**Background**

A university laboratory studies how well a vehicle knows its position when satellite signals drop out. It needs a tracked navigation test vehicle: a battery-driven, remotely controlled carrier that logs satellite, inertial and lidar data over paths, grass, kerbs and banks. Twenty a year will be built to order.

**Goals**

- Carry the laboratory's instruments and 30 kg of further payload.
- Reach 0.9 m/s, turn on the spot and climb a 125 mm kerb.
- Climb and hold on a 30 degree slope, fully laden.
- Run for 1.5 hours of mixed driving.
- Stop without relying on software, from either end of the vehicle.
- Give the lidar a clear view all round.
- Keep the two survey antennas at least 950 mm apart.
- Keep the instruments aligned with each other when the drive batteries or electronics are serviced.
- Show live data to a person standing behind it.

**Constraints**

- At most 900 mm wide, 1,350 mm long and 1,000 mm high, with all instruments fitted.
- At most 160 kg without payload.
- 48 V supply. Rated drive shaft power and instruments together: at most 1,600 W.
- Wet ground and puddles; no logging in rain. Allow for shocks of 1.5 g.
- A stranded vehicle must be winched up a 30 degree slope.
- Given instruments:
  - touch monitor, 338 x 205 mm, VESA 75;
  - lidar, 103 mm across, with a central 1/4-20 thread and two locating pins;
  - two antennas, 146 mm across, 5/8-11 thread;
  - inertial unit, 39 x 45 x 22 mm, three M4 screws and two dowel holes;
  - computer, receivers and network units, all on 12 V.

## Design

**What the slope and the kerb ask for**

I size everything at the mass limit: 160 kg plus 30 kg of payload. On 30 degrees, with a tenth of the wheel load as rolling drag, the pull is 190 x 9.81 x (0.5 + 0.087) = 1,090 N, or 547 N for each track. Half the laden weight on one bow wheel at a kerb, at 1.5 g, gives 1,400 N.

The kerb settles the shape of the track. A sprocket at ground level with a radius of 102 mm over the tread would meet a 125 mm kerb above its own centre, and only friction could lift it. So I raise the sprocket's centre to 258 mm and put a smaller sprung wheel below it. The track then rises at about 60 degrees between them, and the kerb's edge lands on that straight.

A rubber track 150 mm wide with 39 links of 60 mm goes round this. Nine teeth give a pitch radius of 86 mm. The tracks stand 560 mm apart on 752 mm of ground, a ratio of 1.34, which still turns on the spot. With a friction of 0.6 and the same rolling drag, turning takes about 470 N per track, less than the slope.

**Fitting two drives between the tracks**

The slope needs 547 x 0.086 = 47 N m at each sprocket. A 400 W motor of 1.27 N m at 3,000 rpm, geared 30:1 for 0.9 m/s, gives 34 N m at 90% and falls short, so I take a 750 W servo motor of 2.4 N m at the same speed. Through 25:1 at 90% it gives 54 N m and 1.08 m/s.

Each motor with brake and encoder is 172 mm long. End to end across the hull, even with the full 900 mm width used, they leave about 55 mm each for a 25:1 gearbox. I lay them lengthwise instead, behind right-angle gearboxes with a hollow output.

Track pull must not reach those gearboxes. At peak torque the sprocket sees about 1,256 + 2 x 600 = 2.5 kN, and its middle stands 46.5 mm outboard of the nearest bearing. Each shaft therefore runs in its own housing with two 6205 bearings. The outer one takes 5.6 kN at peak, against a static rating near 7.8 kN. The sprocket is a polyethylene tooth ring between aluminium drums.

**Keeping the track taut while the wheels move**

Ground wheels fixed to the hull would be simpler, but they would pass every kerb straight to the inertial unit. I spring them: a bow arm, two crossed forks on one pivot with a damper between them, and an idler arm.

The bow arm moves its wheel by about 45 mm and frees some 26 mm of track as it rises. A fixed idler would leave that slack. The idler's spring therefore swings its arm up into the loop and takes the slack up. A pin on the subframe stops the stern fork before its wheel reaches the idler's spring.

The 1,400 N on a bow wheel becomes about 2.2 kN in its damper and 2.3 kN at the pivot. The outer bush takes about 950 N of that, 164 mm out along a 16 mm pin. A pin held only at the hull would see about 400 MPa and sag 2 mm. An 8 mm aluminium side plate ties the outer ends, and a 6 mm S355 subframe holds the inner ones, because the 2.5 mm hull wall is too thin to locate them.

**A frame that lifts off whole**

Instruments fixed to the hull's thin lid could shift against each other whenever it bends on being lifted off. They go on a separate welded frame of 20 x 20 x 1.2 mm steel tube, held by ten M6 screws through the lid. Bolted profile would need no jig, but its joints can slip and shift the antennas.

The frame runs past the hull at both ends and sets the antennas 1,060 mm apart. Straight on the roof, the lidar would lose to the corners all that lies more than 9 degrees below the horizon, so a folded stand lifts it by 60 mm. The camera sits on the back panel, below the roof's edge: on top of the lidar, its lead would cross the window and hide about 3 degrees from each beam that it meets. The monitor leans back 33 degrees, square to the eye of someone 1.5 m behind it. The inertial unit sits on a milled plate with a dowel and a diamond pin.

**Making twenty a year**

Most running-gear pieces come to 40 to 160 a year, so nothing pays for a mould or a press tool. Sheet is laser-cut and folded, tube is sawn and welded, and hubs, pins and drums are turned. Pivot seats in welded arms are reamed afterwards, since welding pulls them.

Motors, gearboxes, dampers, bearings, tracks and all electrical units but the controller board are bought.

**Power, stops and wires**

The battery is 48 V and 30 Ah, low in the hull. At a mean of 900 W, 1,440 Wh lasts 1.6 hours. Its lead passes an 80 A fuse, an isolator and a contactor to two servo drivers.

Two stop buttons, one on the sloping stern and one on the frame's forward step, lie in series with the contactor's coil and both spring-applied brakes. A brake of 4 N m holds 100 N m at the sprocket; the laden slope asks for 40.

Power and data leave the hull by two M12 sockets in the bow and enter the frame through glands in its floor. The lid carries no wire.

**Putting it together, and taking it apart**

The hull is welded and coated. Subframes and pins go on, then gearmotors, bearing housings and sprockets, then the wheels on their arms. With the idler's arm strapped down on its stop and the idler let off by 28 mm, the endless track goes on from outboard, the idler last. The side plates follow, and the track is tensioned until the idler's damper measures 140 mm between its eyes.

Battery and electronics come in through the hatch. To reach them later, one unscrews two plugs, takes out ten screws, lifts the frame off and undoes three more screws in the lid. The battery lies under the electronics tray, which must come out first.

**Check against the brief**

- Size: met. 796 of 900 mm wide over the cover screws, 1,206 of 1,350 mm over the antennas, 902 of 1,000 mm to the top of the lidar.
- Mass: not shown. It is estimated at 140 kg, but a sum by assemblies comes nearer 157 kg, only 3 kg under the limit. All pieces, screws and leads must be summed before release, and the first one must be weighed.
- Speed: met, 1.08 m/s at the motors' rated speed, where 0.9 is asked.
- Slope: met for torque, 47 of 54 N m, but missed for grip by my own figure. Grip and tipping are to be tested. Holding alone needs a friction of tan 30 = 0.58, and climbing up to (0.5 + 0.087) / cos 30 = 0.68 where the drag comes from the ground; I reckon with 0.6, and wet ground can give less. The tread must be chosen by roped tests.
- Turning and kerb: the torque and the shape suit them; to be tested.
- Running time: 1.6 hours by the sum, against 1.5, but this empties a new battery at a guessed mean of 900 W. The battery must be sized from a measured mean, with room for ageing; to be tested.
- Supply and power: met. 48 V, and 1,500 W of drives at their rating with at most 100 W of instruments, which makes the 1,600 W allowed. Short peaks of the drives go above this.
- Payload: missed. The floor is well filled, so the 30 kg must be split into small weights between the units. The frame's sides are open, so the floor needs fixing points that hold these weights on the slope and at 1.5 g, 30 x 9.81 x 1.5 = 440 N in all. Their places, clear of units and leads, have to be worked out from the sizes of the laboratory's weights, and then tested.
- Stops: met in the wiring, but not in reach. The stern button lies 185 mm inside the frame's end and below it, between the tracks, and must move out, for instance to the stern panel. The brakes lock the tracks, though, and a sudden stop on a steep descent could pitch the vehicle over. The controller holds it to 0.3 m/s on descents of more than 20 degrees. Should its software fail, a tilt switch on the electronics tray holds both drivers to that speed, uphill as well as down. Its contact opens beyond 20 degrees, so that a broken wire slows the vehicle too, and is wired straight through the controller board to an input that the drivers must be bought with.
- Lidar view: met. The middle of the window stands 98 mm above the roof, and the roof's corners are 246 mm away from it, so they hide only what lies more than 21 degrees below the horizon. Lidars with 16 beams mostly look 15 degrees down; the lowest beam of the laboratory's own must be held against this.
- Antennas: met, 1,060 mm for at least 950.
- Given instruments: met. Monitor, lidar, antennas and inertial unit sit on their own threads and pins. Computer, receivers and network units draw 29 W from a 12 V converter of 100 W.
- Alignment: the frame comes off whole, with no instrument unscrewed. How far its ten screws twist it when it goes back isn't shown; the instruments' angles must be measured before and after.
- Display: the angle suits a standing person; glare is to be tested.
- Wet ground: the hull has a gasket and shaft seals; to be tested. The frame is open at its sides, and its units aren't sealed, so it needs side covers against spray from the tracks.
- Shocks: the bow arms are sized for 1.5 g; the whole vehicle is to be tested.
- Winching: to be tested, stern first. The brakes need live 12 V to release, so with a flat battery the tracks would stay locked. A sealed inlet in the stern therefore lets a separate 12 V battery release both, with 2 x 0.9 = 1.8 A on pins for 4 A, while the rope is taut and a button on a long lead is held, well clear of rope and vehicle. That battery, button and lead go with each vehicle, and diodes on the controller board keep their current from everything but the brakes. The two tow eyes are rated at 230 kg each, against 1,090 N in all. With all of it on one eye, the bare 2.5 mm stern wall would see 6 x 1,090 / (3.14 x 2.5 x 2.5) = 333 MPa at its weld to the side, and its steel yields at 235. Each eye therefore screws into a 10 mm plate that is welded to both walls and leads 70% of the pull straight into the side.

Some other weak spots stay open. The bow arms' ends hang to 64 mm above the ground and the idlers' covers to 32 mm, lower than the 90 mm belly; the covers must be cut higher if they strike in trials. On its bump stop the bow wheel is only 8 mm from the sprocket, and needs a longer stop if stones jam there. At peak pull ahead I estimate 3 mm of loose track; if lugs skip, the idler's bump stop must be harder. The wheels run bare on the rubber, so wear needs watching, and rims that wear fast need a hard coat.

Not yet in the model that follows, and holding up its release: payload fixings, tread, the frame's side covers, the stern button's new place, and the brakes' separate battery with its button and lead.

design.py (build123d, millimetres) builds the pieces and their assembly, and ends with product, the parts list, where each made piece names the folder of its shop programs. Its other words: bodies: what moves as one, the first standing still; joins: how the copies of a body hold; joints: a tree, each at 0 in the pose drawn; stops: copies that meet at the end of a range; loops: pins that close a linkage; couples: gears, screws, belts and cables; rolls: how it runs on the floor; springs: their two ends; cables: drawn only; order: each copy with the way it comes from, and how far; show: about six seconds of the product at work; along: threaded on before the wire is fixed; carries: the load of its use; yearly: how many are made in a year; spec: the ratings, loads, sizes and flows of such a product; drives: what moves each axis; tools: tool points with their payload. Part 1 of 4:

FILE: design.py
"""Tracked navigation test vehicle: a skid-steered chassis under a welded instrument frame.

x runs across, y along (the bow is +y, the monitor looks astern), z up. Points of the running gear are (y, z),
and its x sizes are measured outboard from the middle of the hull.
"""
from math import asin, atan2, cos, degrees, dist, pi, radians, sin, tan

from build123d import *


UP = (Align.CENTER, Align.CENTER, Align.MIN)
DOWN = (Align.CENTER, Align.CENTER, Align.MAX)
CUT = Mode.SUBTRACT
SIDES = {"left": -1, "right": 1}
ALONG_X = Plane((0, 0, 0), x_dir=(0, 1, 0), z_dir=(1, 0, 0))


def polar(start, length, angle):
    return start[0] + length * cos(radians(angle)), start[1] + length * sin(radians(angle))


def heading(start, end):
    return degrees(atan2(end[1] - start[1], end[0] - start[0]))


def slanted(start, angle, along, across):
    return polar(polar(start, along, angle), across, angle + 90)


def corners(length, width, centre=(0, 0)):
    return [(centre[0] + i * length / 2, centre[1] + j * width / 2) for i in (-1, 1) for j in (-1, 1)]


def circle(diameter, count, first=0):
    return [polar((0, 0), diameter / 2, first + k * 360 / count) for k in range(count)]


# Threads and fits
PITCH = {3: 0.5, 4: 0.7, 5: 0.8, 6: 1.0, 8: 1.25, 10: 1.5, 16: 2.0}
CORE = {3: 2.5, 4: 3.3, 5: 4.2, 6: 5.0, 8: 6.8, 10: 8.5}
CLEAR = {3: 3.4, 4: 4.5, 5: 5.5, 6: 6.6, 8: 9.0, 10: 11.0}
CLINCH = {3: (4.2, 6.3, 1.5), 4: (5.4, 7.9, 2)}  # self-clinching nuts: hole, body and its height
SINK = 2.24  # head of an ISO 10642 screw, in diameters
LEAD_IN = 0.5
RUNNING, SLIP, PLUG_GRIP = 0.05, 0.02, 0.04  # all taken on the shaft
SEAT_GRIP, JOURNAL_GRIP = 0.02, 0.01  # N7 seats of turning outer rings and k5 journals; keys and dowels like the seats
SEAT_PLAY = 0.02  # H7 seats of outer rings that stand still
END_PLAY, DRILLED = 0.2, 0.25  # along a pivot; round a pin in a loose sleeve
PULL_UP = 0.5  # a spigot stops this far short, so that its screw clamps
COAT_ROOM = 0.2  # a close hole in a panel is cut this much wider, for the powder coat
CRUSH_D, CRUSH_BORE = 12, 7  # steel sleeves that take an M6 screw's clamp through tube, foam or plastic
CRUSH_HOLE = CRUSH_D + DRILLED

# Track, 150 x 60 x 39
TRACK_X, TRACK_W, TRACK_LINKS = 280, 150, 39
BELT_T, CORD, TREAD_H = 12, 6, 10
BAR_L, BAR_W, PAD_L, PAD_W = 140, 10, 30, 23
CLEAT_L, CLEAT_W, CLEAT_X, CLEAT_ANGLE = 38, 12, 47, 40
FIRST_BAR = 31  # along the cord, from under the idler
LUG_W, LUG_FOOT, LUG_TIP, LUG_H = 28, 26, 12, 18  # drive and guide lugs
GROUND = TREAD_H + BELT_T

# Wheels
IDLER_R, CARRIER_R, SPROCKET_R, BOW_R = 80, 50, 80, 65
ROAD_R, ROAD_W = 50, 20
IDLER, CARRIER, SPROCKET, BOW_WHEEL = (-464, GROUND + IDLER_R), (-95, 313), (368, 258), (288, GROUND + BOW_R)
LUG_GAP = 32
HUB_D, HUB_SEAT, HUB_BORE, SHORT_HUB, LONG_HUB = 54, 50, 35, 72, 140
HUB_CLIP_T, HUB_CLIP_GROOVE, HUB_CLIP_SLOT = 2, 47, 2.15  # DIN 471 50 x 2
DRUM_W, DRUM_RIM, DRUM_WEB, DRUM_LIP = (LONG_HUB - LUG_GAP) / 2, 5, 8, 7
DRUM_HOLES, CARRIER_HOLES, BOW_HOLES, SPROCKET_HOLES = 6, (14, 72), (22, 88), (25, 106)  # diameter, pitch circle
IDLER_W, IDLER_RIM, IDLER_WEB = 29, 8, 10
AXLE_D, WHEEL_BEARING_D, WHEEL_BEARING_W, WHEEL_RING = 17, 40, 12, 24.4  # bearing 6203, sealed
COLLAR_D, LAND_D, LAND_T, STUB_SPIGOT, STUB_THREAD = 32, 24, 1, 18, 24
SPACER_D, SPACER_BORE, END_CAP_T = 22, 18, 5

# Hull
HULL_X, HULL_T, HULL_BEND = 178, 2.5, 3
HULL_IN = HULL_X - HULL_T
HULL_TOP, BELLY, STERN, BOW = 387, 90, -416, 456
HULL_LINE = [(-268, HULL_TOP), (STERN, 300), (STERN, 178), (-320, BELLY), (280, BELLY), (BOW, 232), (BOW, HULL_TOP)]  # belly, and a forefoot that keeps behind the tracks at a kerb
SLOPE = heading(HULL_LINE[1], HULL_LINE[0])
RIM_T, RIM_W, HATCH_R = 6, 30, 20
RIM_Y = (HULL_LINE[0][0] + HULL_T * sin(radians(SLOPE)), BOW - HULL_T)
GASKET_T, GASKET_GAP = 3, 2  # closed-cell foam, squeezed by a third
LID_T, LID_X, LID_Y = 3, 180, (-268, 468)
DECK = HULL_TOP + GASKET_GAP + LID_T
LID_SCREWS = [(x, -251) for x in (-100, 0, 100)]  # the frame's bolts hold the rest of the lid
TOW_X, TOW_Z = 162, 234
TOW_PLATE = (45, 60, 10)  # in the corner of stern wall and side; the tow eye screws into it
VENT, VENT_D = (-340, 310), 20
CONTROL_ROW = 125  # down the sloping stern
SOCKET_X, SOCKET_D, SOCKET_SCREWS = -138, 22, 26
METER_X, METER_CUT = -65, (46, 27)
STOP_X, STOP_HOLE = 125, 22.3
ISOLATOR, ISOLATOR_D = (60, 240), 22
PANEL_FUSES, PANEL_THREAD = {"Charge fuse holder": (15, 215), "Branch fuse holder": (110, 240)}, 16  # changed from outside
AERIAL, AERIAL_THREAD = (25, 265), 6.35  # RP-SMA, 1/4-36
BRAKE_INLET = (-100, 225)  # 12 V from outside, to release the brakes for winching
DECK_SOCKETS, DECK_SOCKET_Z = {"signal": 20, "power": 56}, 340  # M12 sockets in the bow, so that frame and lid lift off unwired

# Subframe and side plate
SUB_T = 6
SUB_X = HULL_X + SUB_T
SUB_LINE = [(-292, 212), (-250, 185), (-190, 112), (175, 112), (330, 185), (395, 198), (425, 228), (425, 315), (-95, 338), (-215, 305), (-292, 262)]
SUB_WINDOWS = [[(-170, 215), (-100, 180), (20, 165), (-25, 240), (-25, 280), (-140, 268)], [(70, 180), (160, 180), (270, 240), (285, 295), (100, 295), (70, 260)]]
SUB_BOLTS = [(-266, 246), (-150, 160), (45, 140), (45, 300), (260, 190)]
PLATE_X, PLATE_T, PLATE_NOTCH = TRACK_X + TRACK_W / 2 + 4, 8, 57  # outboard of the track and its side play
PLATE_LINE = [(-274, 274), (-246, 208), (-162, 150), (-134, 156), (-110, 120), (-72, 120), (-66, 170), (90, 170), (128, 116), (166, 116), (170, 200), (192, 262), (200, 312), (178, 334), (-60, 354), (-150, 298), (-180, 300), (-206, 312)]
PLATE_VENTS, PLATE_VENT_D = [(-112, 226), (-124, 207), (-62, 221), (-12, 292), (-28, 288), (112, 230), (106, 204)], 7

# Suspension
PIN_D, PIN_L, PIN_THREAD = 16, PLATE_X - HULL_X - PULL_UP, 24
PIN_SPIGOT, PIN_FLANGE, PIN_FLANGE_T = 14, 28, 4
PIN_X = SUB_X + PIN_FLANGE_T
BUSH_D, BUSH_FLANGE, BUSH_T, LONG_BUSH, SHORT_BUSH, BUSH_SEAT = 18, 24, 1, 12, 6, 14
CLIP_T, CLIP_GROOVE, CLIP_SLOT = 1, 15.2, 1.1  # DIN 471 16 x 1
PIVOT_D, PIVOT_BORE, PIVOT_X = 28, 17, PIN_X + END_PLAY + BUSH_T
PIVOT_L = PLATE_X - PIN_X - 2 * (END_PLAY + BUSH_T)
DAMPER_L, DAMPER_X, EYE_D, EYE_W = 140, 252, 26, 16
SEAT_AT, BARREL_D, ROD_D, BUMP_STOP_T, PISTON_T, ROD_GUIDE = 22, 20, 8, 4, 8, 6
# The springs press with 1160, 230 and 1500 N as drawn: the vehicle then stands level, with 600 N in each track
COILS = {"Bow damper": (7, 33, 9), "Fork damper": (4, 26, 9), "Idler damper": (5.5, 27.5, 15)}  # wire, mean diameter, turns
STROKES = {"Bow damper": (-22, 6), "Fork damper": (-22, 10), "Idler damper": (-1, 8)}  # from ride height to the bump stop and to the piston's stop
EYE_GAP = EYE_W + 2 * END_PLAY
LUG_T, LUG_R, BOSS_R = 6, 13, 21
CLEVIS_W = EYE_GAP + 2 * LUG_T + 2 * END_PLAY

# The idler's spring lies under its arm and swings it up into the loop of the track, so that it keeps the track taut
# and takes up the 26 mm that the bow arm frees at a bump; under drive the arm leans on the damper's bump stop
ARM_L, ARM_ANGLE, ARM_SWING = 270, 27, (-1.4, 11.7)
ARM_PIVOT = polar(IDLER, ARM_L, ARM_ANGLE)
ARM_H, ARM_W, ARM_WALL, ARM_R, ARM_GAP, ARM_NOSE, ARM_TAIL = 50, 20, 2, 2.5, 96, 36, 22
ARM_EYE = (-130, -40)  # along and across the arm, from its pivot
ARM_ANCHOR = slanted(ARM_PIVOT, ARM_ANGLE, ARM_EYE[0] + DAMPER_L, ARM_EYE[1])
TAKE_UP, LET_OFF = 8, 28  # travel of the tensioner; at full let-off the arm's nose and its screws still lie inside the idler's rim
SLIDER_NOSE, SLIDER_TAIL, SLIDER_PLAY, KEEPER_D, KEEPER_T = 12, 36, 0.6, 14, 5
TENSION_SCREW, TENSION_AT = 8, 15  # it passes above the axle
CAP_T, CAP_SPIGOT, CAP_PLAY = 6, 10, 0.5
CAP_SCREW = (CAP_SPIGOT / 2 - ARM_NOSE, -12)
AXLE_THREAD = 25
IDLER_SPACER_L, IDLER_SPACER_BORE = (ARM_GAP - SHORT_HUB) / 2, AXLE_D + DRILLED
COVER_X, COVER_T, COVER_RIM_T = (PLATE_X + 1, 396), 2, 1.5
COVER_ENDS, COVER_H, COVER_NOSE_R, COVER_TAIL_R, COVER_GAP = (-78, 235), 114, 46, 28, ARM_H + 2
COVER_SCREWS = corners(62, 34, (100, 0))
BRACKET_ENDS, BRACKET_T = (52, 148), 4

FORK_PIVOT, FORK_SWING = (-88, 142), (-14, 24)
FORK_WHEEL, FORK_EYE = (85, GROUND + ROAD_R - FORK_PIVOT[1]), (DAMPER_L / 2, 45)
FORK_T, FORK_W, FORK_NEAR, FORK_SPIGOT, FORK_THREAD = 6, 34, SHORT_HUB / 2 + 2, 12, 16
FORK_FAR = FORK_NEAR + FORK_T + BUSH_T + END_PLAY
FORK_GAP = FORK_NEAR + FORK_FAR
FORK_HALF = FORK_FAR + FORK_T + BUSH_T + END_PLAY
# The damper lets the two forks rock together; a pin between the stern fork's arms stops them before the wheel meets the idler's spring
FORK_STOP_D, FORK_STOP_L, FORK_STOP_REACH = 28, 60, 96
FORK_STOP = slanted(FORK_PIVOT, 180 - heading((0, 0), FORK_WHEEL) - FORK_SWING[1], FORK_STOP_REACH, -(FORK_W + FORK_STOP_D) / 2)

BOW_PIVOT, BOW_SWING, BOW_ARM_X, BOW_ARM_T, BOW_ARM_W = (148, 132), (-3.7, 14.5), 194, 12, 46  # on the bump stop the wheel is 8 mm off the sprocket
BOW_ARM_L, BOW_LEVER, BOW_LEVER_ANGLE = dist(BOW_PIVOT, BOW_WHEEL), 92, 86
BOW_EYE = polar(BOW_PIVOT, BOW_LEVER, BOW_LEVER_ANGLE)
BOW_ANCHOR = polar(BOW_EYE, DAMPER_L, 166)

# Drive
TEETH, TOOTH_R, POCKET_R, POCKET_FLOOR, POCKET_FLANK, POCKET_FILLET = 9, SPROCKET_R, 58, 17, 24, 5.5
POCKET_PITCH = 360 / TEETH
RATIO, MOTOR_TORQUE, MOTOR_RPM, EFFICIENCY = 25, 2.4, 3000, 0.9
SHAFT_D, SHAFT_X, SHAFT_COLLAR = 25, (90, 340), 31
DRIVE_BEARING_D, DRIVE_BEARING_W, DRIVE_RING, DRIVE_BEARINGS = 52, 15, 33.6, (190, 226)  # bearing 6205
KEY_W, KEY_H, KEY_L, KEY_DEPTH, KEY_X = 8, 7, 50, 4, (130, 300)  # DIN 6885 A
KEY_TOP = SHAFT_D / 2 + 3.3
HOUSING_X, HOUSING_D, HOUSING_SPIGOT, HOUSING_FLANGE, HOUSING_FLANGE_T, HOUSING_PCD = (HULL_IN - 4, 250), 68, 62, 104, 10, 86
BORE_CLIP_T, BORE_CLIP_GROOVE, BORE_CLIP_SLOT = 2, 55, 2.15  # DIN 472 52 x 2
O_RING_BORE, O_RING_CORD, O_RING_SLOT, O_RING_DEPTH = 68, 2, 3, 1.5
SEAL_SHAFT, SEAL_D, SEAL_W = 30, 47, 7
SEAL_X = DRIVE_BEARINGS[1] + DRIVE_BEARING_W
HUB_X = TRACK_X - LUG_GAP / 2 - DRUM_WEB
HUB_SPIGOT, HUB_FLANGE, HUB_FLANGE_T, HUB_BODY, HUB_NOSE, HUB_NOSE_L = 44, 110, 12, 60, 34, 6
HUB_FACE = DRUM_WEB + LUG_GAP + DRUM_W - DRUM_LIP - DRUM_WEB
RING_SCREWS, RING_HOLE, DRUM_SCREWS = circle(94, 6), CRUSH_D + 0.1, circle(47, 6, 30)
HOUSING_SCREWS = circle(HOUSING_PCD, 6)
GEARBOX_W, GEARBOX_HALF, GEARBOX_OFFSET, GEARBOX_NOSE = 88, 55, 50, 75
GEARBOX_SCREWS, GEARBOX_DOWELS, GEARBOX_DOWEL = [(-43, 43), (43, 43)], circle(HOUSING_PCD, 2, 90), (8, 16)  # they hold it without the bearing housing
GEARBOX_DIAMOND = (GEARBOX_DOWEL[0] - RUNNING, 1.5)  # the lower pin's head and the width of its lands: it takes up 0.17 either way in the holes' distance
MOTOR_W, MOTOR_PILOT, MOTOR_SHAFT, MOTOR_SCREWS = 80, 70, 19, circle(90, 4, 45)
STATOR_L, BRAKE_L, ENCODER_L = 108, 40, 24

# Battery and electrics
BATTERY, BATTERY_Y = (220, 280, 165), -60
BATTERY_SOCKET, BATTERY_SOCKET_Z, BATTERY_PLUG_L, HANDLE = (44, 18, 20), 120, 40, (25, 120, 14)
STRAP_W, STRAP_T, STRAP_PITCH, STRAP_FOOT = 30, 4, 160, 30
PAD_T, PAD_GAP = 6, 4  # foam, squeezed by a third
CRADLE_H, CRADLE_W, RAIL_W, RAIL_L, RAIL_T = 30, BATTERY[0] - 30, 30, STRAP_PITCH + 2 * STRAP_W, 10
STRAP_SCREW_X, RAIL_AT = BATTERY[0] / 2 + 24, BATTERY[0] / 2 + 4 + RAIL_W / 2
FLOOR_Z = BELLY + HULL_T
BEAM_W, BEAM_T, BEAM_HOLE, BEAM_Y, TRAY_Z = 25, 5, 15, (-217, 96), 285
TRAY, TRAY_Y, TRAY_T = (280, 338), -60, 3
TRAY_SCREWS = [(x, y) for x in (-128, 128) for y in BEAM_Y]
BOARD, BOARD_AT, BOARD_T, BOARD_CORNER, BOARD_HOLE_D, STANDOFF_H = (110, 80), (-78, -112), 1.6, 3, 3.2, 10
BOARD_HOLES = corners(BOARD[0] - 10, BOARD[1] - 10)
BOARD_SOCKETS = {"supply": (-34, -31), "stop": (-14, -31), "radio": (12, -31), "deck bus": (32, -31), "left brake": (-36, 31), "right brake": (-20, 31), "contactor": (-4, 31), "drive bus": (26, 31), "brake inlet": (-50, -8), "tilt": (-50, 16)}

# Upper frame of 20 x 20 tube
TUBE, TUBE_WALL, TUBE_R, SKIN_T, FLOOR_T = 20, 1.2, 1.5, 1.2, 2
FRAME_X, FRAME_Y, BOX_H, ROOF_Z = 168, 580, 140, 764
RAIL_X, POST_L = FRAME_X - TUBE / 2, BOX_H - 2 * TUBE
BOX_TOP, STEP_TOP = DECK + BOX_H, DECK + 2 * BOX_H - TUBE
STERN_BOX_END, CABIN_BACK, STEP_END = -290, 200, 320
LEAN, LEAN_FOOT = 33, -308
ROOF_FRONT = LEAN_FOOT + (ROOF_Z - BOX_TOP) * tan(radians(LEAN))
LEAN_L = (ROOF_Z - BOX_TOP) / cos(radians(LEAN))
STEP_POST_Y, SHELF_Y = STEP_END - TUBE / 2, (STEP_END - TUBE, 420)
FLOOR_Y, FLOOR_TOP = (-320, FRAME_Y - TUBE), DECK + TUBE + FLOOR_T
SLEEPERS_Y, BOLTED_SLEEPER_Y = (TUBE / 2 - FRAME_Y, -326, 140, FRAME_Y - TUBE / 2), 438
RAIL_BOLTS_Y, SLEEPER_BOLT_X = (-200, -30, 110, 250), 138
FRAME_BOLTS = [(x, y) for x in (-RAIL_X, RAIL_X) for y in RAIL_BOLTS_Y] + [(x, BOLTED_SLEEPER_Y) for x in (-SLEEPER_BOLT_X, SLEEPER_BOLT_X)]
ROCKER_X, ROCKER_Z, ROCKER_D = 126, 459, 20
GLANDS, GLAND_D = {use: (x, 535) for use, x in DECK_SOCKETS.items()}, 16
DECK_STOP, STOP_PLATE = (112, 268), (92, 94)  # a second stop button on the step, open to a palm from above

# Instruments
MONITOR, MONITOR_AT, VESA = (338, 205, 38), 135, 75  # VESA 75
SCREEN, SCREEN_ROOM, MONITOR_SOCKETS = (295, 167), 1, {"video": -40, "supply": 20}
PANEL_SCREW = (0, 260)  # above the monitor
LIDAR_Y, LIDAR_D, LIDAR_BANDS, LIDAR_PINS = 22, 103, (17, 43, 17), [(0, -44.5), (0, 44.5)]
LIDAR_LEAD, GROMMET_D, GROMMET_BORE, GROMMET_FLANGE = (-4, -98), 20, 15, 25  # the lidar's plug passes the roof, and the grommet stretches over it
STAND_H, STAND_T, STAND_X, STAND_L, STAND_FOOT = 60, 3, 50, 104, 20  # the lidar sees past the roof's corners to 21 degrees below the horizon
STAND_SCREWS = corners(124, 80)
QUARTER_INCH, FIVE_EIGHTHS = (6.35, 1.27), (15.875, 2.309)  # 1/4-20 and 5/8-11 UNC: diameter, pitch
CAMERA, CAMERA_SOCKET, USB_SHELL = (37, 82, 36), (-8, 21), (8.4, 6.5, 2.6)
ANTENNA_Y, ANTENNA_D, ANTENNA_H, ANTENNA_Z = 530, 146, 46, BOX_TOP + 2
MAST_PLATE_W, MAST_PLATE_T, MAST_D, MAST_STUD, MAST_RELIEF, MAST_THREAD = 44, 4, 25, 16, 4, 14
MAST_FOOT = BOX_TOP - TUBE
IMU, IMU_AT, IMU_BASE = (39, 45, 22), (-12, 42), 5
IMU_SCREWS, IMU_PINS = [(-15, -18), (15, -18), (0, 14)], [(-14, 12), (14, -6)]
IMU_PLATE, IMU_PLATE_SCREWS = (50, 76, 8), corners(36, 62)
IMU_DOWEL, IMU_DOWEL_SEAT = (3, 10), 6
IMU_DIAMOND = (IMU_DOWEL[0] - SLIP, 0.8)  # the second pin's head and the width of its lands: it takes up 0.07 either way

# Boxed units: size, then the thread and places of their screws, in the underside or, for those on the floor, in ears
EAR, EAR_T = 14, 2
UNITS = {
    "Servo driver": ((100, 140, 34), 4, corners(80, 90)),
    "Contactor": ((52, 52, 62), 4, [(-18, -18), (18, 18)]),
    "Fuse holder": ((76, 28, 30), 4, [(-28, 0), (28, 0)]),
    "Branch bar": ((48, 20, 22), 4, [(-18, 0), (18, 0)]),
    "Charge diode": ((20, 40, 14), 4, [(0, -14), (0, 14)]),
    "Return bar": ((22, 70, 24), 4, [(0, -25), (0, 25)]),
    "Precharge resistor": ((16, 50, 16), 3, [(0, -18), (0, 18)]),
    "Chassis converter": ((74, 44, 28), 4, [(-28, 0), (28, 0)]),
    "Tilt switch": ((22, 60, 20), 3, [(0, -20), (0, 20)]),
    "Line filter": ((160, 30, 40), 4, corners(106, 42)),
    "Deck converter": ((97, 159, 38), 3, corners(109, 132)),
    "Computer": ((108, 95, 40), 3, corners(120, 76)),
    "Serial interface": ((70, 50, 27), 3, [(-41, 0), (41, 0)]),
    "Network switch": ((62, 110, 30), 3, [(-37, 0), (37, 0)]),
    "Navigation receiver": ((124, 96, 34), 3, [(-68, 30), (68, 30)]),
    "Lidar interface": ((84, 56, 28), 3, [(-30, 0), (30, 0)]),
}
# Their sockets: kind of plug, place across the unit, and the face (-1 astern, 1 ahead)
PLUGS = {"RJ45 plug": (14, 12), "USB plug": (13, 6), "Barrel plug": (9, 9), "Coax plug": (9, 9), "Terminal plug": (30, 9), "Signal plug": (16, 8), "Lidar plug": (14, 14)}
ROUND_PLUGS, SOCKET_Z, SOCKET_DEPTH, PLUG_TAIL = ("Barrel plug", "Coax plug", "Lidar plug"), 15, 8, 14
STUDS = {"Contactor": [(-12, 0), (12, 0)], "Fuse holder": [(-15, 0), (15, 0)], "Branch bar": [(-10, 0), (10, 0)], "Charge diode": [(0, -10), (0, 10)], "Return bar": [(0, -22), (0, 0), (0, 22)]}
SOCKETS = {
    "Servo driver": {"supply": ("Terminal plug", -22, -1), "bus": ("RJ45 plug", 20, -1), "phases": ("Terminal plug", -20, 1), "encoder": ("Terminal plug", 20, 1)},
    "Computer": {"inertial": ("USB plug", -42, -1), "camera": ("USB plug", -22, -1), "video": ("USB plug", -2, -1), "network": ("RJ45 plug", 18, -1), "touch": ("USB plug", 34, -1), "supply": ("Barrel plug", 47, -1), "receiver": ("USB plug", -42, 1), "bus": ("Signal plug", -22, 1)},
    "Serial interface": {"sensor": ("Terminal plug", 12, -1), "receiver": ("Signal plug", -20, -1), "computer": ("USB plug", 22, 1)},
    "Network switch": {"lidar": ("RJ45 plug", -18, -1), "computer": ("RJ45 plug", 4, -1), "router": ("RJ45 plug", 14, 1), "supply": ("Barrel plug", -12, 1)},
    "Navigation receiver": {"supply": ("Barrel plug", -48, 1), "computer": ("USB plug", -26, 1), "antenna": ("Coax plug", 40, 1)},
    "Reference receiver": {"timing": ("Signal plug", -36, 1), "supply": ("Barrel plug", -16, 1), "loop": ("Coax plug", 0, 1), "bow antenna": ("Coax plug", 16, 1), "stern antenna": ("Coax plug", 32, 1)},
    "Lidar interface": {"network": ("RJ45 plug", -30, 1), "supply": ("Barrel plug", -13, 1), "timing": ("Signal plug", 5, 1), "lidar": ("Lidar plug", 28, 1)},
}
ON_TRAY = [("Servo driver", (-60, 26)), ("Servo driver", (60, 26)), ("Contactor", (98, -108)), ("Fuse holder", (72, -178)), ("Branch bar", (100, -149)), ("Charge diode", (-127, -184)), ("Return bar", (2, -112)), ("Precharge resistor", (46, -112)), ("Chassis converter", (-62, -182)), ("Tilt switch", (-125, 20))]
ON_FLOOR = [("Line filter", (4, -229)), ("Deck converter", (-37, -100)), ("Computer", (6, 228)), ("Serial interface", (-78, 98)), ("Network switch", (-98, 250)), ("Navigation receiver", (62, 345))]
ON_BACK_PANEL = [("Lidar interface", (0, -110))]
RECEIVER, RECEIVER_AT, RECEIVER_EAR = (100, 76, 40), (86, 340), 12
RECEIVER_SCREWS = [(x, RECEIVER[1] / 2 + RECEIVER_EAR / 2) for x in (-23, 44)] + [(-RECEIVER[0] / 2 - RECEIVER_EAR / 2, 16)]
SERIAL_SOCKET, SERIAL_PLUG, SERIAL_SHELL = (-RECEIVER[0] / 2, -22, 14), (32, 16, 46), (17, 8, 6)
TIES_Y, BUNDLE_W = (-370, -465, -490), 22
ROUTER, ROUTER_AT, ROUTER_TURN = (116, 68, 22), (46, 332), 22
RADIO, RADIO_AT = (26, 40, 14), (4, -180)
LEVER_BLOCKS = [(-139, -100, 10), (-107, -106, 10), (-62, 478, 0), (-50, 436, 0), (-134, 392, 80)]  # x, y, turn
SHELF_BLOCK = (-108, 328, 80)
SCREW_BLOCKS = [(-112, -146, 0), (-128, -48, 0), (20, 466, 0)]
RELAY_AT, TIE_BASE_Y = (-124, -6), -340
ADAPTER, ADAPTER_AT = (52, 20, 12), (38, STERN_BOX_END - TUBE / 2)


def unit_screws(units):
    return [((at[0] + x, at[1] + y), UNITS[name][1]) for name, at in units for x, y in UNITS[name][2]]


def unit_holes(units):
    return [(spot, CLEAR[thread]) for spot, thread in unit_screws(units)]


FLOOR_NUTS = unit_screws(ON_FLOOR) + [((IMU_AT[0] + x, IMU_AT[1] + y), 4) for x, y in IMU_PLATE_SCREWS]


def stern_slope(x):
    """The plane of the control at x on the sloping stern; its Y runs up the slope."""
    y, z = polar(HULL_LINE[0], -CONTROL_ROW, SLOPE)
    return Plane((x, y, z), x_dir=(1, 0, 0), z_dir=(0, -sin(radians(SLOPE)), cos(radians(SLOPE))))


def stern_wall(x, z):
    return Plane((x, STERN, z), x_dir=(0, 0, 1), z_dir=(0, -1, 0))


def bow_wall(x):
    return Plane((x, BOW, DECK_SOCKET_Z), x_dir=(1, 0, 0), z_dir=(0, 1, 0))


# ---------------------------------------------------------------- features


def holes(spots, diameter):
    with Locations(*spots):
        Circle(diameter / 2, mode=CUT)


def blind_tap(size, depth):
    """A tapped hole down the present locations' Z, drilled four pitches deeper than its thread."""
    drilled = depth + 4 * PITCH[size]
    Cylinder(size / 2, depth, align=DOWN, mode=CUT)
    Cylinder(CORE[size] / 2, drilled, align=DOWN, mode=CUT)
    with Locations((0, 0, -drilled)):
        Cone(0, CORE[size] / 2, 0.3 * CORE[size], align=DOWN, mode=CUT)


def tap_ends(length, top, bottom, depth=PIN_THREAD):
    with Locations((0, 0, length)):
        blind_tap(top, depth)
    with Locations(Rot(180, 0, 0)):
        blind_tap(bottom, depth)


def step(diameter, start, end, mode=Mode.ADD):
    with Locations((0, 0, start)):
        Cylinder(diameter / 2, end - start, align=UP, mode=mode)


def block(size, at=(0, 0, 0), mode=Mode.ADD):
    with Locations(at):
        Box(*size, align=UP, mode=mode)


def rims(builder, *which):
    """The round edges about Z that have these (diameter, height)."""
    rounds = [e for e in builder.edges().filter_by(GeomType.CIRCLE) if abs(e.arc_center.X) + abs(e.arc_center.Y) < 0.01]
    return [e for e in rounds if any(abs(2 * e.radius - d) < 0.1 and abs(e.arc_center.Z - z) < 0.01 for d, z in which)]


def clip_grooves(middle, gap):
    for start in (middle - gap / 2 - CLIP_SLOT, middle + gap / 2):
        step(PIN_D, start, start + CLIP_SLOT, CUT)
        step(CLIP_GROOVE, start, start + CLIP_SLOT)


def bent_strip(line, thickness, radius):
    """The section of a bent sheet, whose metal lies to the left of the line."""
    ways = [heading(a, b) for a, b in zip(line, line[1:])]
    turns = [0, *((b - a + 180) % 360 - 180 for a, b in zip(ways, ways[1:])), 0]
    other = [polar(p, thickness / cos(radians(t / 2)), w + 90 + t / 2) for p, w, t in zip(line, [ways[0], *ways], turns)]
    with BuildSketch() as strip:
        Polygon(*line, *other[::-1], align=None)
        for near, far, turn in list(zip(line, other, turns))[1:-1]:
            inside, outside = (far, near) if turn > 0 else (near, far)
            fillet(strip.vertices().sort_by_distance((*inside, 0))[0], radius)
            fillet(strip.vertices().sort_by_distance((*outside, 0))[0], radius + thickness)
    return strip.sketch


def rounded_outline(points, radius):
    with BuildSketch() as outline:
        Polygon(*points, align=None)
        fillet(outline.vertices(), radius)
    return outline.sketch


def span(width, ends, radius=0, mode=Mode.ADD):
    """A rectangle that is centred across X and runs between two values of Y."""
    with Locations((0, sum(ends) / 2)):
        if radius:
            RectangleRounded(width, ends[1] - ends[0], radius, mode=mode)
        else:
            Rectangle(width, ends[1] - ends[0], mode=mode)


# ---------------------------------------------------------------- hull

PIVOTS, ANCHORS = [ARM_PIVOT, FORK_PIVOT, BOW_PIVOT], [ARM_ANCHOR, BOW_ANCHOR]
HOUSING_SPOTS, GEARBOX_SPOTS, DOWEL_SPOTS = ([(SPROCKET[0] + y, SPROCKET[1] + z) for y, z in spots] for spots in (HOUSING_SCREWS, GEARBOX_SCREWS, GEARBOX_DOWELS))


def make_hull_side():
    with BuildPart() as side:
        with BuildSketch() as outline:
            Polygon(*HULL_LINE, align=None)
            fillet([v for v in outline.vertices() if v.Y < HULL_TOP - 1], HULL_BEND + HULL_T)
            holes(HOUSING_SPOTS + GEARBOX_SPOTS + DOWEL_SPOTS, CLEAR[8])
            holes(PIVOTS + ANCHORS + SUB_BOLTS + [CARRIER, FORK_STOP], CLEAR[10])
            holes([SPROCKET], HOUSING_SPIGOT + 1)
            holes([VENT], VENT_D + 0.4)
        extrude(amount=HULL_T)
    return side.part


def make_hull_shell():
    section = bent_strip(HULL_LINE, HULL_T, HULL_BEND)
    with BuildPart() as shell:
        extrude(Plane.YZ * section, amount=HULL_IN, both=True)
        with BuildSketch(stern_slope(0)):
            holes_at = [(SOCKET_X, SOCKET_D + 0.4), (STOP_X, STOP_HOLE)]
            for x, diameter in holes_at:
                with Locations((x, 0)):
                    Circle(diameter / 2)
            with Locations(*corners(SOCKET_SCREWS, SOCKET_SCREWS, (SOCKET_X, 0))):
                Circle(CLEAR[3] / 2)
            with Locations((METER_X, 0)):
                Rectangle(METER_CUT[0] + COAT_ROOM, METER_CUT[1] + COAT_ROOM)
        extrude(amount=-HULL_T, mode=CUT)
        with Locations(stern_wall(-TOW_X, TOW_Z), stern_wall(TOW_X, TOW_Z)):
            Cylinder(CLEAR[10] / 2, HULL_T, align=DOWN, mode=CUT)
        with Locations(stern_wall(*ISOLATOR)):
            Cylinder(ISOLATOR_D / 2 + 0.2, HULL_T, align=DOWN, mode=CUT)
        with Locations(*[stern_wall(*spot) for spot in (*PANEL_FUSES.values(), BRAKE_INLET)], *[bow_wall(x) for x in DECK_SOCKETS.values()]):
            Cylinder(PANEL_THREAD / 2 + 0.2, HULL_T, align=DOWN, mode=CUT)
        with Locations(stern_wall(*AERIAL)):
            Cylinder(CLEAR[6] / 2, HULL_T, align=DOWN, mode=CUT)
    return shell.part


def hatch_frame(thickness, lid_hole, frame_hole):
    with BuildPart() as frame:
        with BuildSketch():
            span(2 * HULL_IN, RIM_Y)
            span(2 * (HULL_IN - RIM_W), (RIM_Y[0] + RIM_W, RIM_Y[1] - RIM_W), HATCH_R, CUT)
            holes(LID_SCREWS, lid_hole)
            holes(FRAME_BOLTS, frame_hole)
        extrude(amount=thickness)
    return frame.part


def make_tow_plate():
    """X runs inboard from the hull's side, and Z ahead from the stern wall."""
    with BuildPart() as plate:
        Box(*TOW_PLATE, align=(Align.MIN, Align.CENTER, Align.MIN))
        with Locations((HULL_IN - TOW_X, 0)):
            Hole(10 / 2)
    return plate.part


def make_hatch_rim():
    return hatch_frame(RIM_T, 5, 6)


def make_lid_gasket():
    return hatch_frame(GASKET_T, CRUSH_HOLE, CRUSH_HOLE)


def make_lid():
    with BuildPart() as lid:
        with BuildSketch():
            span(2 * LID_X, LID_Y, 4)
            holes(FRAME_BOLTS, CLEAR[6])
            holes(LID_SCREWS, CLEAR[5])
        extrude(amount=LID_T)
    return lid.part


def make_cross_beam():
    """An angle that ties the two sides and carries the electrics tray."""
    with BuildPart() as beam:
        with BuildSketch(Plane.YZ):
            Rectangle(BEAM_W, BEAM_T, align=Align.MIN)
            Rectangle(BEAM_T, BEAM_W, align=Align.MIN)
        extrude(amount=HULL_IN, both=True)
        with Locations(*[(x, BEAM_HOLE, BEAM_T) for x, _ in TRAY_SCREWS[::2]]):
            Hole(5 / 2)
    return beam.part


CRADLE_HALF = BATTERY[1] / 2 + HULL_BEND + HULL_T
CRADLE_LINE = [(-CRADLE_HALF, CRADLE_H), (-CRADLE_HALF, 0), (CRADLE_HALF, 0), (CRADLE_HALF, CRADLE_H)]
STRAP_X, STRAP_H = BATTERY[0] / 2 + STRAP_T, HULL_T + BATTERY[2] + PAD_GAP - RAIL_T
STRAP_LINE = [(-STRAP_X - STRAP_FOOT, 0), (-STRAP_X, 0), (-STRAP_X, STRAP_H), (STRAP_X, STRAP_H), (STRAP_X, 0), (STRAP_X + STRAP_FOOT, 0)]


def make_battery_cradle():
    section = bent_strip(CRADLE_LINE, HULL_T, HULL_BEND)
    with BuildPart() as cradle:
        extrude(Plane.YZ * section, amount=CRADLE_W / 2, both=True)
    return cradle.part


def make_battery_rail():
    with BuildPart() as rail:
        Box(RAIL_W, RAIL_L, RAIL_T, align=UP)
        with Locations(*[(STRAP_SCREW_X - RAIL_AT, y * STRAP_PITCH / 2, RAIL_T) for y in (-1, 1)]):
            Hole(6 / 2)
    return rail.part


def make_battery_strap():
    section = bent_strip(STRAP_LINE, STRAP_T, STRAP_T)
    with BuildPart() as strap:
        extrude(Plane.XZ * section, amount=STRAP_W / 2, both=True)
        with Locations((-STRAP_SCREW_X, 0, 0), (STRAP_SCREW_X, 0, 0)):
            Cylinder(CLEAR[6] / 2, STRAP_T, align=UP, mode=CUT)
    return strap.part


def make_strap_pad():
    with BuildPart() as pad:
        Box(BATTERY[0] - 20, STRAP_W, PAD_T, align=UP)
    return pad.part


def make_electrics_tray():
    with BuildPart() as tray:
        with BuildSketch():
            with Locations((0, TRAY_Y)):
                RectangleRounded(*TRAY, 10)
            holes(TRAY_SCREWS, CLEAR[5])
            holes([(BOARD_AT[0] + x, BOARD_AT[1] + y) for x, y in BOARD_HOLES], CLEAR[3])
            for spot, diameter in unit_holes(ON_TRAY):
                holes([spot], diameter)
        extrude(amount=TRAY_T)
    return tray.part


def make_controller_board():
    with BuildPart() as board:
        with BuildSketch():
            RectangleRounded(*BOARD, BOARD_CORNER)
            holes(BOARD_HOLES, BOARD_HOLE_D)
        extrude(amount=BOARD_T)
    return board.part


# ---------------------------------------------------------------- subframe and suspension


def make_subframe():
    outline, windows = rounded_outline(SUB_LINE, 20), [rounded_outline(w, 12) for w in SUB_WINDOWS]
    with BuildPart() as plate:
        with BuildSketch():
            add(outline)
            add(windows, mode=CUT)
            holes(PIVOTS + ANCHORS + [FORK_STOP], PIN_SPIGOT)
            holes([CARRIER], STUB_SPIGOT)
            holes([SPROCKET], HOUSING_SPIGOT + 1)
            holes(HOUSING_SPOTS + GEARBOX_SPOTS, CLEAR[8])
            holes(DOWEL_SPOTS, GEARBOX_DOWEL[0] - SEAT_GRIP)
            holes(SUB_BOLTS, CLEAR[10])
        extrude(amount=SUB_T)
    return plate.part


SUNK_PINS = [FORK_PIVOT, BOW_PIVOT, *ANCHORS]


def side_plate(side):
    """The countersinks lie in the outboard face: on top for the right side, underneath for the left."""
    outline = rounded_outline(PLATE_LINE, 6)
    with BuildPart() as plate:
        with BuildSketch():
            add(outline)
            holes([CARRIER], 2 * PLATE_NOTCH)
            holes([ARM_PIVOT], CLEAR[8])
            holes(PLATE_VENTS, PLATE_VENT_D)
        extrude(amount=PLATE_T)
        with Locations(*[Plane((*spot, PLATE_T * (side > 0)), z_dir=(0, 0, side)) for spot in SUNK_PINS]):
            CounterSinkHole(CLEAR[8] / 2, SINK * 8 / 2, PLATE_T, 90)
    return plate.part


def make_left_side_plate():
    return side_plate(-1)


def make_right_side_plate():
    return side_plate(1)


PIN_ROOT, ANCHOR_EYE = SUB_T - PULL_UP, DAMPER_X - HULL_X - PULL_UP


def long_pin(eye_at=None):
    """Z starts in the subframe, on whose outboard face the flange is drawn tight."""
    with BuildPart() as pin:
        step(PIN_SPIGOT - SLIP, 0, PIN_ROOT)
        step(PIN_FLANGE, PIN_ROOT, PIN_ROOT + PIN_FLANGE_T)
        step(PIN_D - RUNNING, PIN_ROOT, PIN_L)
        chamfer(rims(pin, (PIN_SPIGOT, 0), (PIN_D, PIN_L)), LEAD_IN)
        tap_ends(PIN_L, 8, 10)
        if eye_at:
            clip_grooves(eye_at, EYE_GAP)
    return pin.part


def make_pivot_pin():
    return long_pin()


def make_anchor_pin():
    return long_pin(ANCHOR_EYE)


CLEVIS_PIN_L = CLEVIS_W + 8


def make_clevis_pin():
    with BuildPart() as pin:
        step(PIN_D - RUNNING, 0, CLEVIS_PIN_L)
        chamfer(pin.edges().filter_by(GeomType.CIRCLE), LEAD_IN)
        clip_grooves(CLEVIS_PIN_L / 2, CLEVIS_W)
    return pin.part


def make_pivot_tube():
    with BuildPart() as tube:
        step(PIVOT_D, 0, PIVOT_L)
        step(PIVOT_BORE, 0, PIVOT_L, CUT)
        step(BUSH_D, 0, BUSH_SEAT, CUT)
        step(BUSH_D, PIVOT_L - BUSH_SEAT, PIVOT_L, CUT)
        chamfer(rims(tube, *[(d, z) for d in (PIVOT_D, BUSH_D) for z in (0, PIVOT_L)]), LEAD_IN)
    return tube.part


def sleeve(outside, bore, length, edge=0.3):
    with BuildPart() as ring:
        step(outside, 0, length)
        step(bore, 0, length, CUT)
        if edge:
            chamfer(ring.edges().filter_by(GeomType.CIRCLE), edge)
    return ring.part


def make_arm_tube():
    """Along X, with the idler's axle at the origin."""
    with BuildPart() as tube:
        with BuildSketch(Plane.YZ.offset(-ARM_NOSE)):
            RectangleRounded(ARM_H, ARM_W, ARM_R)
            RectangleRounded(ARM_H - 2 * ARM_WALL, ARM_W - 2 * ARM_WALL, ARM_R - ARM_WALL, mode=CUT)
        extrude(amount=ARM_NOSE + ARM_L + ARM_TAIL)
        with BuildSketch():
            with Locations(((LET_OFF - TAKE_UP) / 2, 0)):
                SlotCenterToCenter(LET_OFF + TAKE_UP, AXLE_D + 0.2)
            with Locations((ARM_L, 0)):
                Circle(PIVOT_D / 2 + 0.1)
            with Locations(CAP_SCREW):
                Circle(CLEAR[4] / 2)
        extrude(amount=ARM_W, both=True, mode=CUT)
    return tube.part


def make_arm_brace():
    with BuildPart() as brace:
        with BuildSketch():
            RectangleRounded(ARM_H, ARM_W, ARM_R)
            RectangleRounded(ARM_H - 2 * ARM_WALL, ARM_W - 2 * ARM_WALL, ARM_R - ARM_WALL, mode=CUT)
        extrude(amount=ARM_GAP / 2, both=True)
    return brace.part


def make_arm_lug():
    """Its foot spreads to both walls of the brace."""
    height, foot = abs(ARM_EYE[1]) - ARM_W / 2, ARM_H - 2 * ARM_R
    with BuildPart() as lug:
        with BuildSketch():
            Circle(LUG_R)
            Rectangle(2 * LUG_R, height, align=(Align.CENTER, Align.MAX))
            with Locations((0, -height)):
                Trapezoid(foot, foot / 2 - LUG_R + 2, 45, align=(Align.CENTER, Align.MIN))
            holes([(0, 0)], PIN_D)
        extrude(amount=LUG_T)
    return lug.part


def make_arm_cap():
    """The flange lies on the tube's end at z = 0; the spigot stands in the tube, and a cross screw holds it there."""
    with BuildPart() as cap:
        with BuildSketch():
            RectangleRounded(ARM_H, ARM_W, ARM_R)
        extrude(amount=-CAP_T)
        with BuildSketch():
            RectangleRounded(ARM_H - 2 * ARM_WALL - CAP_PLAY, ARM_W - 2 * ARM_WALL - CAP_PLAY, ARM_R)
        extrude(amount=CAP_SPIGOT)
        with Locations((TENSION_AT, 0, CAP_SPIGOT)):
            Hole(CLEAR[TENSION_SCREW] / 2)
        with Locations(Plane((CAP_SCREW[1], 0, CAP_SCREW[0] + ARM_NOSE), z_dir=(0, 1, 0))):
            Hole(4 / 2)
    return cap.part


SLIDER = (SLIDER_NOSE + SLIDER_TAIL, ARM_H - 2 * ARM_WALL - 2 * SLIDER_PLAY, ARM_W - 2 * ARM_WALL - SLIDER_PLAY)


def make_slider():
    with BuildPart() as slider:
        with Locations(((SLIDER_TAIL - SLIDER_NOSE) / 2, 0)):
            Box(*SLIDER)
        Hole(AXLE_D / 2)
        with Locations(Plane((0, TENSION_AT, 0), z_dir=(1, 0, 0))):
            Hole(TENSION_SCREW / 2)
    return slider.part


IDLER_AXLE_L = ARM_GAP + 2 * ARM_W + 2 * AXLE_THREAD


def make_idler_axle():
    with BuildPart() as axle:
        step(16, 0, IDLER_AXLE_L)
        step(AXLE_D - SLIP, AXLE_THREAD + ARM_WALL, IDLER_AXLE_L - AXLE_THREAD - ARM_WALL)
        chamfer(rims(axle, (16, 0), (16, IDLER_AXLE_L)), 1.5)
    return axle.part


BRACKET_H = COVER_X[1] - COVER_T - (TRACK_X + ARM_GAP / 2 + ARM_W)
BRACKET_LINE = [(BRACKET_ENDS[1], 0), (BRACKET_ENDS[1], BRACKET_H), (BRACKET_ENDS[0], BRACKET_H), (BRACKET_ENDS[0], 0)]


def make_cover_bracket():
    section = bent_strip(BRACKET_LINE, BRACKET_T, BRACKET_T)
    with BuildPart() as bracket:
        extrude(Plane.XZ * section, amount=ARM_H / 2, both=True)
        with Locations(*[(*spot, BRACKET_H) for spot in COVER_SCREWS]):
            Hole(4 / 2, BRACKET_T)
    return bracket.part


def cover_outline(inset=0):
    with BuildSketch() as outline:
        with Locations((sum(COVER_ENDS) / 2, 0)):
            Rectangle(COVER_ENDS[1] - COVER_ENDS[0] - 2 * inset, COVER_H - 2 * inset)
        fillet(outline.vertices().group_by(Axis.X)[0], COVER_NOSE_R - inset)
        fillet(outline.vertices().group_by(Axis.X)[-1], COVER_TAIL_R - inset)
    return outline.sketch


def make_cover_face():
    outline = cover_outline()
    with BuildPart() as face:
        with BuildSketch():
            add(outline)
            holes(COVER_SCREWS, CLEAR[4])
        extrude(amount=COVER_T)
    return face.part


COVER_RIM_W = COVER_X[1] - COVER_X[0] - COVER_T


def make_cover_rim():
    """A rolled band, open where the side plate's corner passes."""
    outside, inside = cover_outline(), cover_outline(COVER_RIM_T)
    with BuildPart() as rim:
        with BuildSketch():
            add(outside)
            add(inside, mode=CUT)
            with Locations((COVER_ENDS[1], 0)):
                Rectangle(4 * COVER_RIM_T, COVER_GAP, mode=CUT)
        extrude(amount=COVER_RIM_W)
    return rim.part


def make_fork_plate():
    with BuildPart() as plate:
        with BuildSketch() as outline:
            for end in (FORK_WHEEL, FORK_EYE):
                with Locations(Location((end[0] / 2, end[1] / 2), heading((0, 0), end))):
                    SlotCenterToCenter(dist((0, 0), end), FORK_W)
            fillet(outline.vertices().sort_by_distance((FORK_W, 0, 0))[0], 25)
            holes([(0, 0)], BUSH_D)
            holes([FORK_WHEEL, FORK_EYE], FORK_SPIGOT)
        extrude(amount=FORK_T)
    return plate.part


def make_fork_stop():
    """Z starts in the subframe, on whose outboard face the shoulder is drawn tight."""
    with BuildPart() as pin:
        step(PIN_SPIGOT - SLIP, 0, PIN_ROOT)
        step(FORK_STOP_D, PIN_ROOT, FORK_STOP_L)
        chamfer(rims(pin, (PIN_SPIGOT, 0), (FORK_STOP_D, FORK_STOP_L)), LEAD_IN)
        with Locations(Rot(180, 0, 0)):
            blind_tap(10, PIN_THREAD)
    return pin.part


FORK_END = FORK_T - PULL_UP
FORK_PIN_L = FORK_GAP + 2 * FORK_END

def make_fork_tie():
    """Z starts at the plate that stands further from the track's middle."""
    with BuildPart() as tie:
        step(FORK_SPIGOT - SLIP, 0, FORK_PIN_L)
        step(PIN_D - RUNNING, FORK_END, FORK_END + FORK_GAP)
        chamfer(rims(tie, (FORK_SPIGOT, 0), (FORK_SPIGOT, FORK_PIN_L), (PIN_D, FORK_END), (PIN_D, FORK_END + FORK_GAP)), 0.4)
        clip_grooves(FORK_END + FORK_FAR, EYE_GAP)
        tap_ends(FORK_PIN_L, 8, 8, FORK_THREAD)
    return tie.part


def make_road_axle():
    journal_end = FORK_END + FORK_GAP - END_PLAY
    with BuildPart() as axle:
        step(FORK_SPIGOT - SLIP, 0, FORK_PIN_L)
        step(AXLE_D - SLIP, FORK_END, journal_end)
        step(SPACER_D, FORK_END, FORK_END + FORK_FAR - SHORT_HUB / 2)
        chamfer(rims(axle, (FORK_SPIGOT, 0), (FORK_SPIGOT, FORK_PIN_L), (AXLE_D, journal_end)), 0.4)
        tap_ends(FORK_PIN_L, 8, 8, FORK_THREAD)
    return axle.part


def make_bow_arm():
    with BuildPart() as arm:
        with BuildSketch():
            with Locations((BOW_ARM_L / 2, 0)):
                SlotCenterToCenter(BOW_ARM_L, BOW_ARM_W)
            holes([(0, 0)], PIVOT_D + 0.3)
            holes([(BOW_ARM_L, 0)], STUB_SPIGOT)
        extrude(amount=BOW_ARM_T)
    return arm.part


def make_bow_lever():
    with BuildPart() as lever:
        with BuildSketch():
            flank = 90 - degrees(asin((BOSS_R - LUG_R) / BOW_LEVER))
            Circle(BOSS_R)
            with Locations((BOW_LEVER, 0)):
                Circle(LUG_R)
            Polygon(polar((0, 0), BOSS_R, -flank), polar((BOW_LEVER, 0), LUG_R, -flank), polar((BOW_LEVER, 0), LUG_R, flank), polar((0, 0), BOSS_R, flank), align=None)
            holes([(0, 0)], PIVOT_D + 0.3)
            holes([(BOW_LEVER, 0)], PIN_D)
        extrude(amount=LUG_T)
    return lever.part


def stub_axle(plate, face_x):
    """Z starts in the plate of that thickness, whose outboard face lies at face_x."""
    root = plate - PULL_UP
    shoulder = root + TRACK_X - LONG_HUB / 2 - face_x
    end = shoulder + LONG_HUB - PULL_UP
    with BuildPart() as axle:
        step(STUB_SPIGOT - SLIP, 0, root)
        step(COLLAR_D, root, shoulder - LAND_T)
        step(LAND_D, root, shoulder)  # touches the inner ring only
        step(AXLE_D - SLIP, shoulder, end)
        chamfer(rims(axle, (STUB_SPIGOT, 0), (AXLE_D, end)), LEAD_IN)
        tap_ends(end, 8, 10, STUB_THREAD)
    return axle.part


def make_bow_axle():
    return stub_axle(BOW_ARM_T, BOW_ARM_X + BOW_ARM_T)


def make_carrier_axle():
    return stub_axle(SUB_T, SUB_X)


# ---------------------------------------------------------------- wheels and drive

LONG_SEAT, SHORT_SEAT = DRUM_LIP + DRUM_WEB, (SHORT_HUB - LUG_GAP) / 2
# Plain sleeves: outside, bore, length, and 0 where they are only tumbled, not chamfered
SLEEVES = {
    "Long spacer": (SPACER_D, SPACER_BORE, LONG_HUB - 2 * WHEEL_BEARING_W),
    "Short spacer": (SPACER_D, SPACER_BORE, SHORT_HUB - 2 * WHEEL_BEARING_W),
    "Axle ring": (SPACER_D, AXLE_D + DRILLED, FORK_NEAR - SHORT_HUB / 2, 0),
    "Inner fork sleeve": (SPACER_D, PIN_D + DRILLED, TRACK_X - FORK_HALF - PIN_X),
    "Outer fork sleeve": (SPACER_D, PIN_D + DRILLED, PLATE_X - TRACK_X - FORK_HALF),
    "End cap": (32, 10.5, END_CAP_T),
    "Axle cap": (SPACER_D, 8.5, END_CAP_T),
    "Ring sleeve": (CRUSH_D, CRUSH_BORE, LUG_GAP, 0),
    "Frame sleeve": (CRUSH_D, CRUSH_BORE, TUBE, 0),
    "Lid spacer": (CRUSH_D, CRUSH_BORE, GASKET_GAP, 0),
    "Screw keeper": (KEEPER_D, TENSION_SCREW, KEEPER_T, 0),
    "Seal sleeve": (SEAL_SHAFT, SHAFT_D, HUB_X - SEAL_X),
}


def make_long_spacer():
    return sleeve(*SLEEVES["Long spacer"])


def make_short_spacer():
    return sleeve(*SLEEVES["Short spacer"])


def make_idler_spacer():
    """Its collar lies on the arm's tube at z = 0 and spans the slot, as the washer does outside."""
    with BuildPart() as spacer:
        step(COLLAR_D, 0, IDLER_SPACER_L - LAND_T)
        step(SPACER_D, 0, IDLER_SPACER_L)  # touches the inner ring only
        step(IDLER_SPACER_BORE, 0, IDLER_SPACER_L, CUT)
        chamfer(rims(spacer, (COLLAR_D, 0)), 2 * LEAD_IN)
        chamfer(rims(spacer, (COLLAR_D, IDLER_SPACER_L - LAND_T), (SPACER_D, IDLER_SPACER_L), (IDLER_SPACER_BORE, 0), (IDLER_SPACER_BORE, IDLER_SPACER_L)), 0.3)
    return spacer.part


def make_axle_ring():
    return sleeve(*SLEEVES["Axle ring"])


def make_inner_fork_sleeve():
    return sleeve(*SLEEVES["Inner fork sleeve"])


def make_outer_fork_sleeve():
    return sleeve(*SLEEVES["Outer fork sleeve"])


def make_end_cap():
    return sleeve(*SLEEVES["End cap"])


def make_axle_cap():
    return sleeve(*SLEEVES["Axle cap"])


def make_ring_sleeve():
    return sleeve(*SLEEVES["Ring sleeve"])


def make_frame_sleeve():
    return sleeve(*SLEEVES["Frame sleeve"])


def make_lid_spacer():
    return sleeve(*SLEEVES["Lid spacer"])


def make_screw_keeper():
    return sleeve(*SLEEVES["Screw keeper"])


def make_seal_sleeve():
    return sleeve(*SLEEVES["Seal sleeve"])


def wheel_hub(length, seat, web):
    """Each disc's web is set in retaining compound between a shoulder and a circlip; a press would close the bearing's seat under it."""
    with BuildPart() as hub:
        step(HUB_SEAT - RUNNING, 0, length)
        for start in (seat - web - HUB_CLIP_SLOT, length - seat + web):
            step(HUB_D, start, start + HUB_CLIP_SLOT, CUT)
            step(HUB_CLIP_GROOVE, start, start + HUB_CLIP_SLOT)
        step(HUB_D, seat, length - seat)
        step(HUB_BORE, 0, length, CUT)
        step(WHEEL_BEARING_D - SEAT_GRIP, 0, WHEEL_BEARING_W, CUT)
        step(WHEEL_BEARING_D - SEAT_GRIP, length - WHEEL_BEARING_W, length, CUT)
        chamfer(rims(hub, *[(d, z) for d in (HUB_SEAT, WHEEL_BEARING_D) for z in (0, length)]), LEAD_IN)
    return hub.part


def make_long_hub():
    return wheel_hub(LONG_HUB, LONG_SEAT, DRUM_WEB)


def make_short_hub():
    return wheel_hub(SHORT_HUB, SHORT_SEAT, IDLER_WEB)


def drum(radius, bore, lightening=None, screws=(), lip=DRUM_LIP):
    """A cup that is open at z = 0, with its web under the far face."""
    web = DRUM_W - lip - DRUM_WEB
    with BuildPart() as cup:
        step(2 * radius, 0, DRUM_W)
        step(2 * (radius - DRUM_RIM), 0, web, CUT)
        if lip:
            step(2 * (radius - DRUM_RIM), DRUM_W - lip, DRUM_W, CUT)
        step(bore, 0, DRUM_W, CUT)
        chamfer(rims(cup, (2 * radius, 0), (2 * radius, DRUM_W)), 1)
        chamfer(rims(cup, (bore, web), (bore, web + DRUM_WEB)), LEAD_IN)
        if lightening:
            with Locations(*circle(lightening[1], DRUM_HOLES)):
                Hole(lightening[0] / 2)
        if screws:
            with Locations(*screws):
                Hole(CLEAR[6] / 2)
    return cup.part


def make_carrier_drum():
    return drum(CARRIER_R, HUB_SEAT, CARRIER_HOLES)


def make_bow_drum():
    return drum(BOW_R, HUB_SEAT, BOW_HOLES)


def make_outer_sprocket_drum():
    return drum(SPROCKET_R, HUB_NOSE, SPROCKET_HOLES, DRUM_SCREWS)


def make_inner_sprocket_drum():
    return drum(SPROCKET_R, HUB_SPIGOT, screws=RING_SCREWS, lip=0)


def make_idler_disc():
    with BuildPart() as disc:
        step(2 * IDLER_R, 0, IDLER_W)
        step(2 * (IDLER_R - IDLER_RIM), IDLER_WEB, IDLER_W, CUT)
        step(HUB_SEAT, 0, IDLER_W, CUT)
        chamfer(rims(disc, (2 * IDLER_R, 0), (2 * IDLER_R, IDLER_W)), 1)
        chamfer(rims(disc, (HUB_SEAT, 0), (HUB_SEAT, IDLER_WEB)), LEAD_IN)
    return disc.part


def make_road_disc():
    """It runs bare on the track's rubber, like the other wheels."""
    with BuildPart() as disc:
        step(2 * ROAD_R, 0, ROAD_W)
        step(2 * (ROAD_R - DRUM_RIM), IDLER_WEB, ROAD_W, CUT)
        step(HUB_SEAT, 0, ROAD_W, CUT)
        chamfer(rims(disc, (2 * ROAD_R, 0), (2 * ROAD_R, ROAD_W)), 1)
        chamfer(rims(disc, (HUB_SEAT, 0), (HUB_SEAT, IDLER_WEB)), LEAD_IN)
    return disc.part


def pocket_outline(beyond=2):
    """The room for one lug, drawn that far past the ring's rim."""
    depth = TOOTH_R + beyond - POCKET_R
    with BuildSketch() as pocket:
        with Locations((POCKET_R, 0)):
            Trapezoid(POCKET_FLOOR + 2 * depth * tan(radians(POCKET_FLANK)), depth, 90 - POCKET_FLANK, rotation=90, align=(Align.CENTER, Align.MAX))
        fillet(pocket.vertices().group_by(Axis.X)[0], POCKET_FILLET)
    return pocket.sketch


def make_tooth_ring():
    pocket = pocket_outline()
    with BuildPart() as ring:
        with BuildSketch():
            Circle(TOOTH_R)
            with PolarLocations(0, TEETH):
                add(pocket, mode=CUT)
            holes([(0, 0)], HUB_SPIGOT)
            holes(RING_SCREWS, RING_HOLE)
        extrude(amount=LUG_GAP)
    return ring.part


def make_sprocket_hub():
    flange, length = DRUM_WEB + LUG_GAP, HUB_FACE + HUB_NOSE_L
    with BuildPart() as hub:
        step(HUB_SPIGOT - RUNNING, 0, flange)
        step(HUB_FLANGE, flange, flange + HUB_FLANGE_T)
        step(HUB_BODY, flange, HUB_FACE)
        step(HUB_NOSE - RUNNING, HUB_FACE, length)
        step(SHAFT_D, 0, length, CUT)
        chamfer(rims(hub, (HUB_SPIGOT, 0), (HUB_NOSE, length), (SHAFT_D, 0), (SHAFT_D, length)), LEAD_IN)
        block((KEY_TOP, KEY_W, length), (KEY_TOP / 2, 0, 0), CUT)
        with Locations(*RING_SCREWS):
            Hole(6 / 2)
        with Locations(*[(*spot, HUB_FACE) for spot in DRUM_SCREWS]):
            blind_tap(6, 14)
    return hub.part
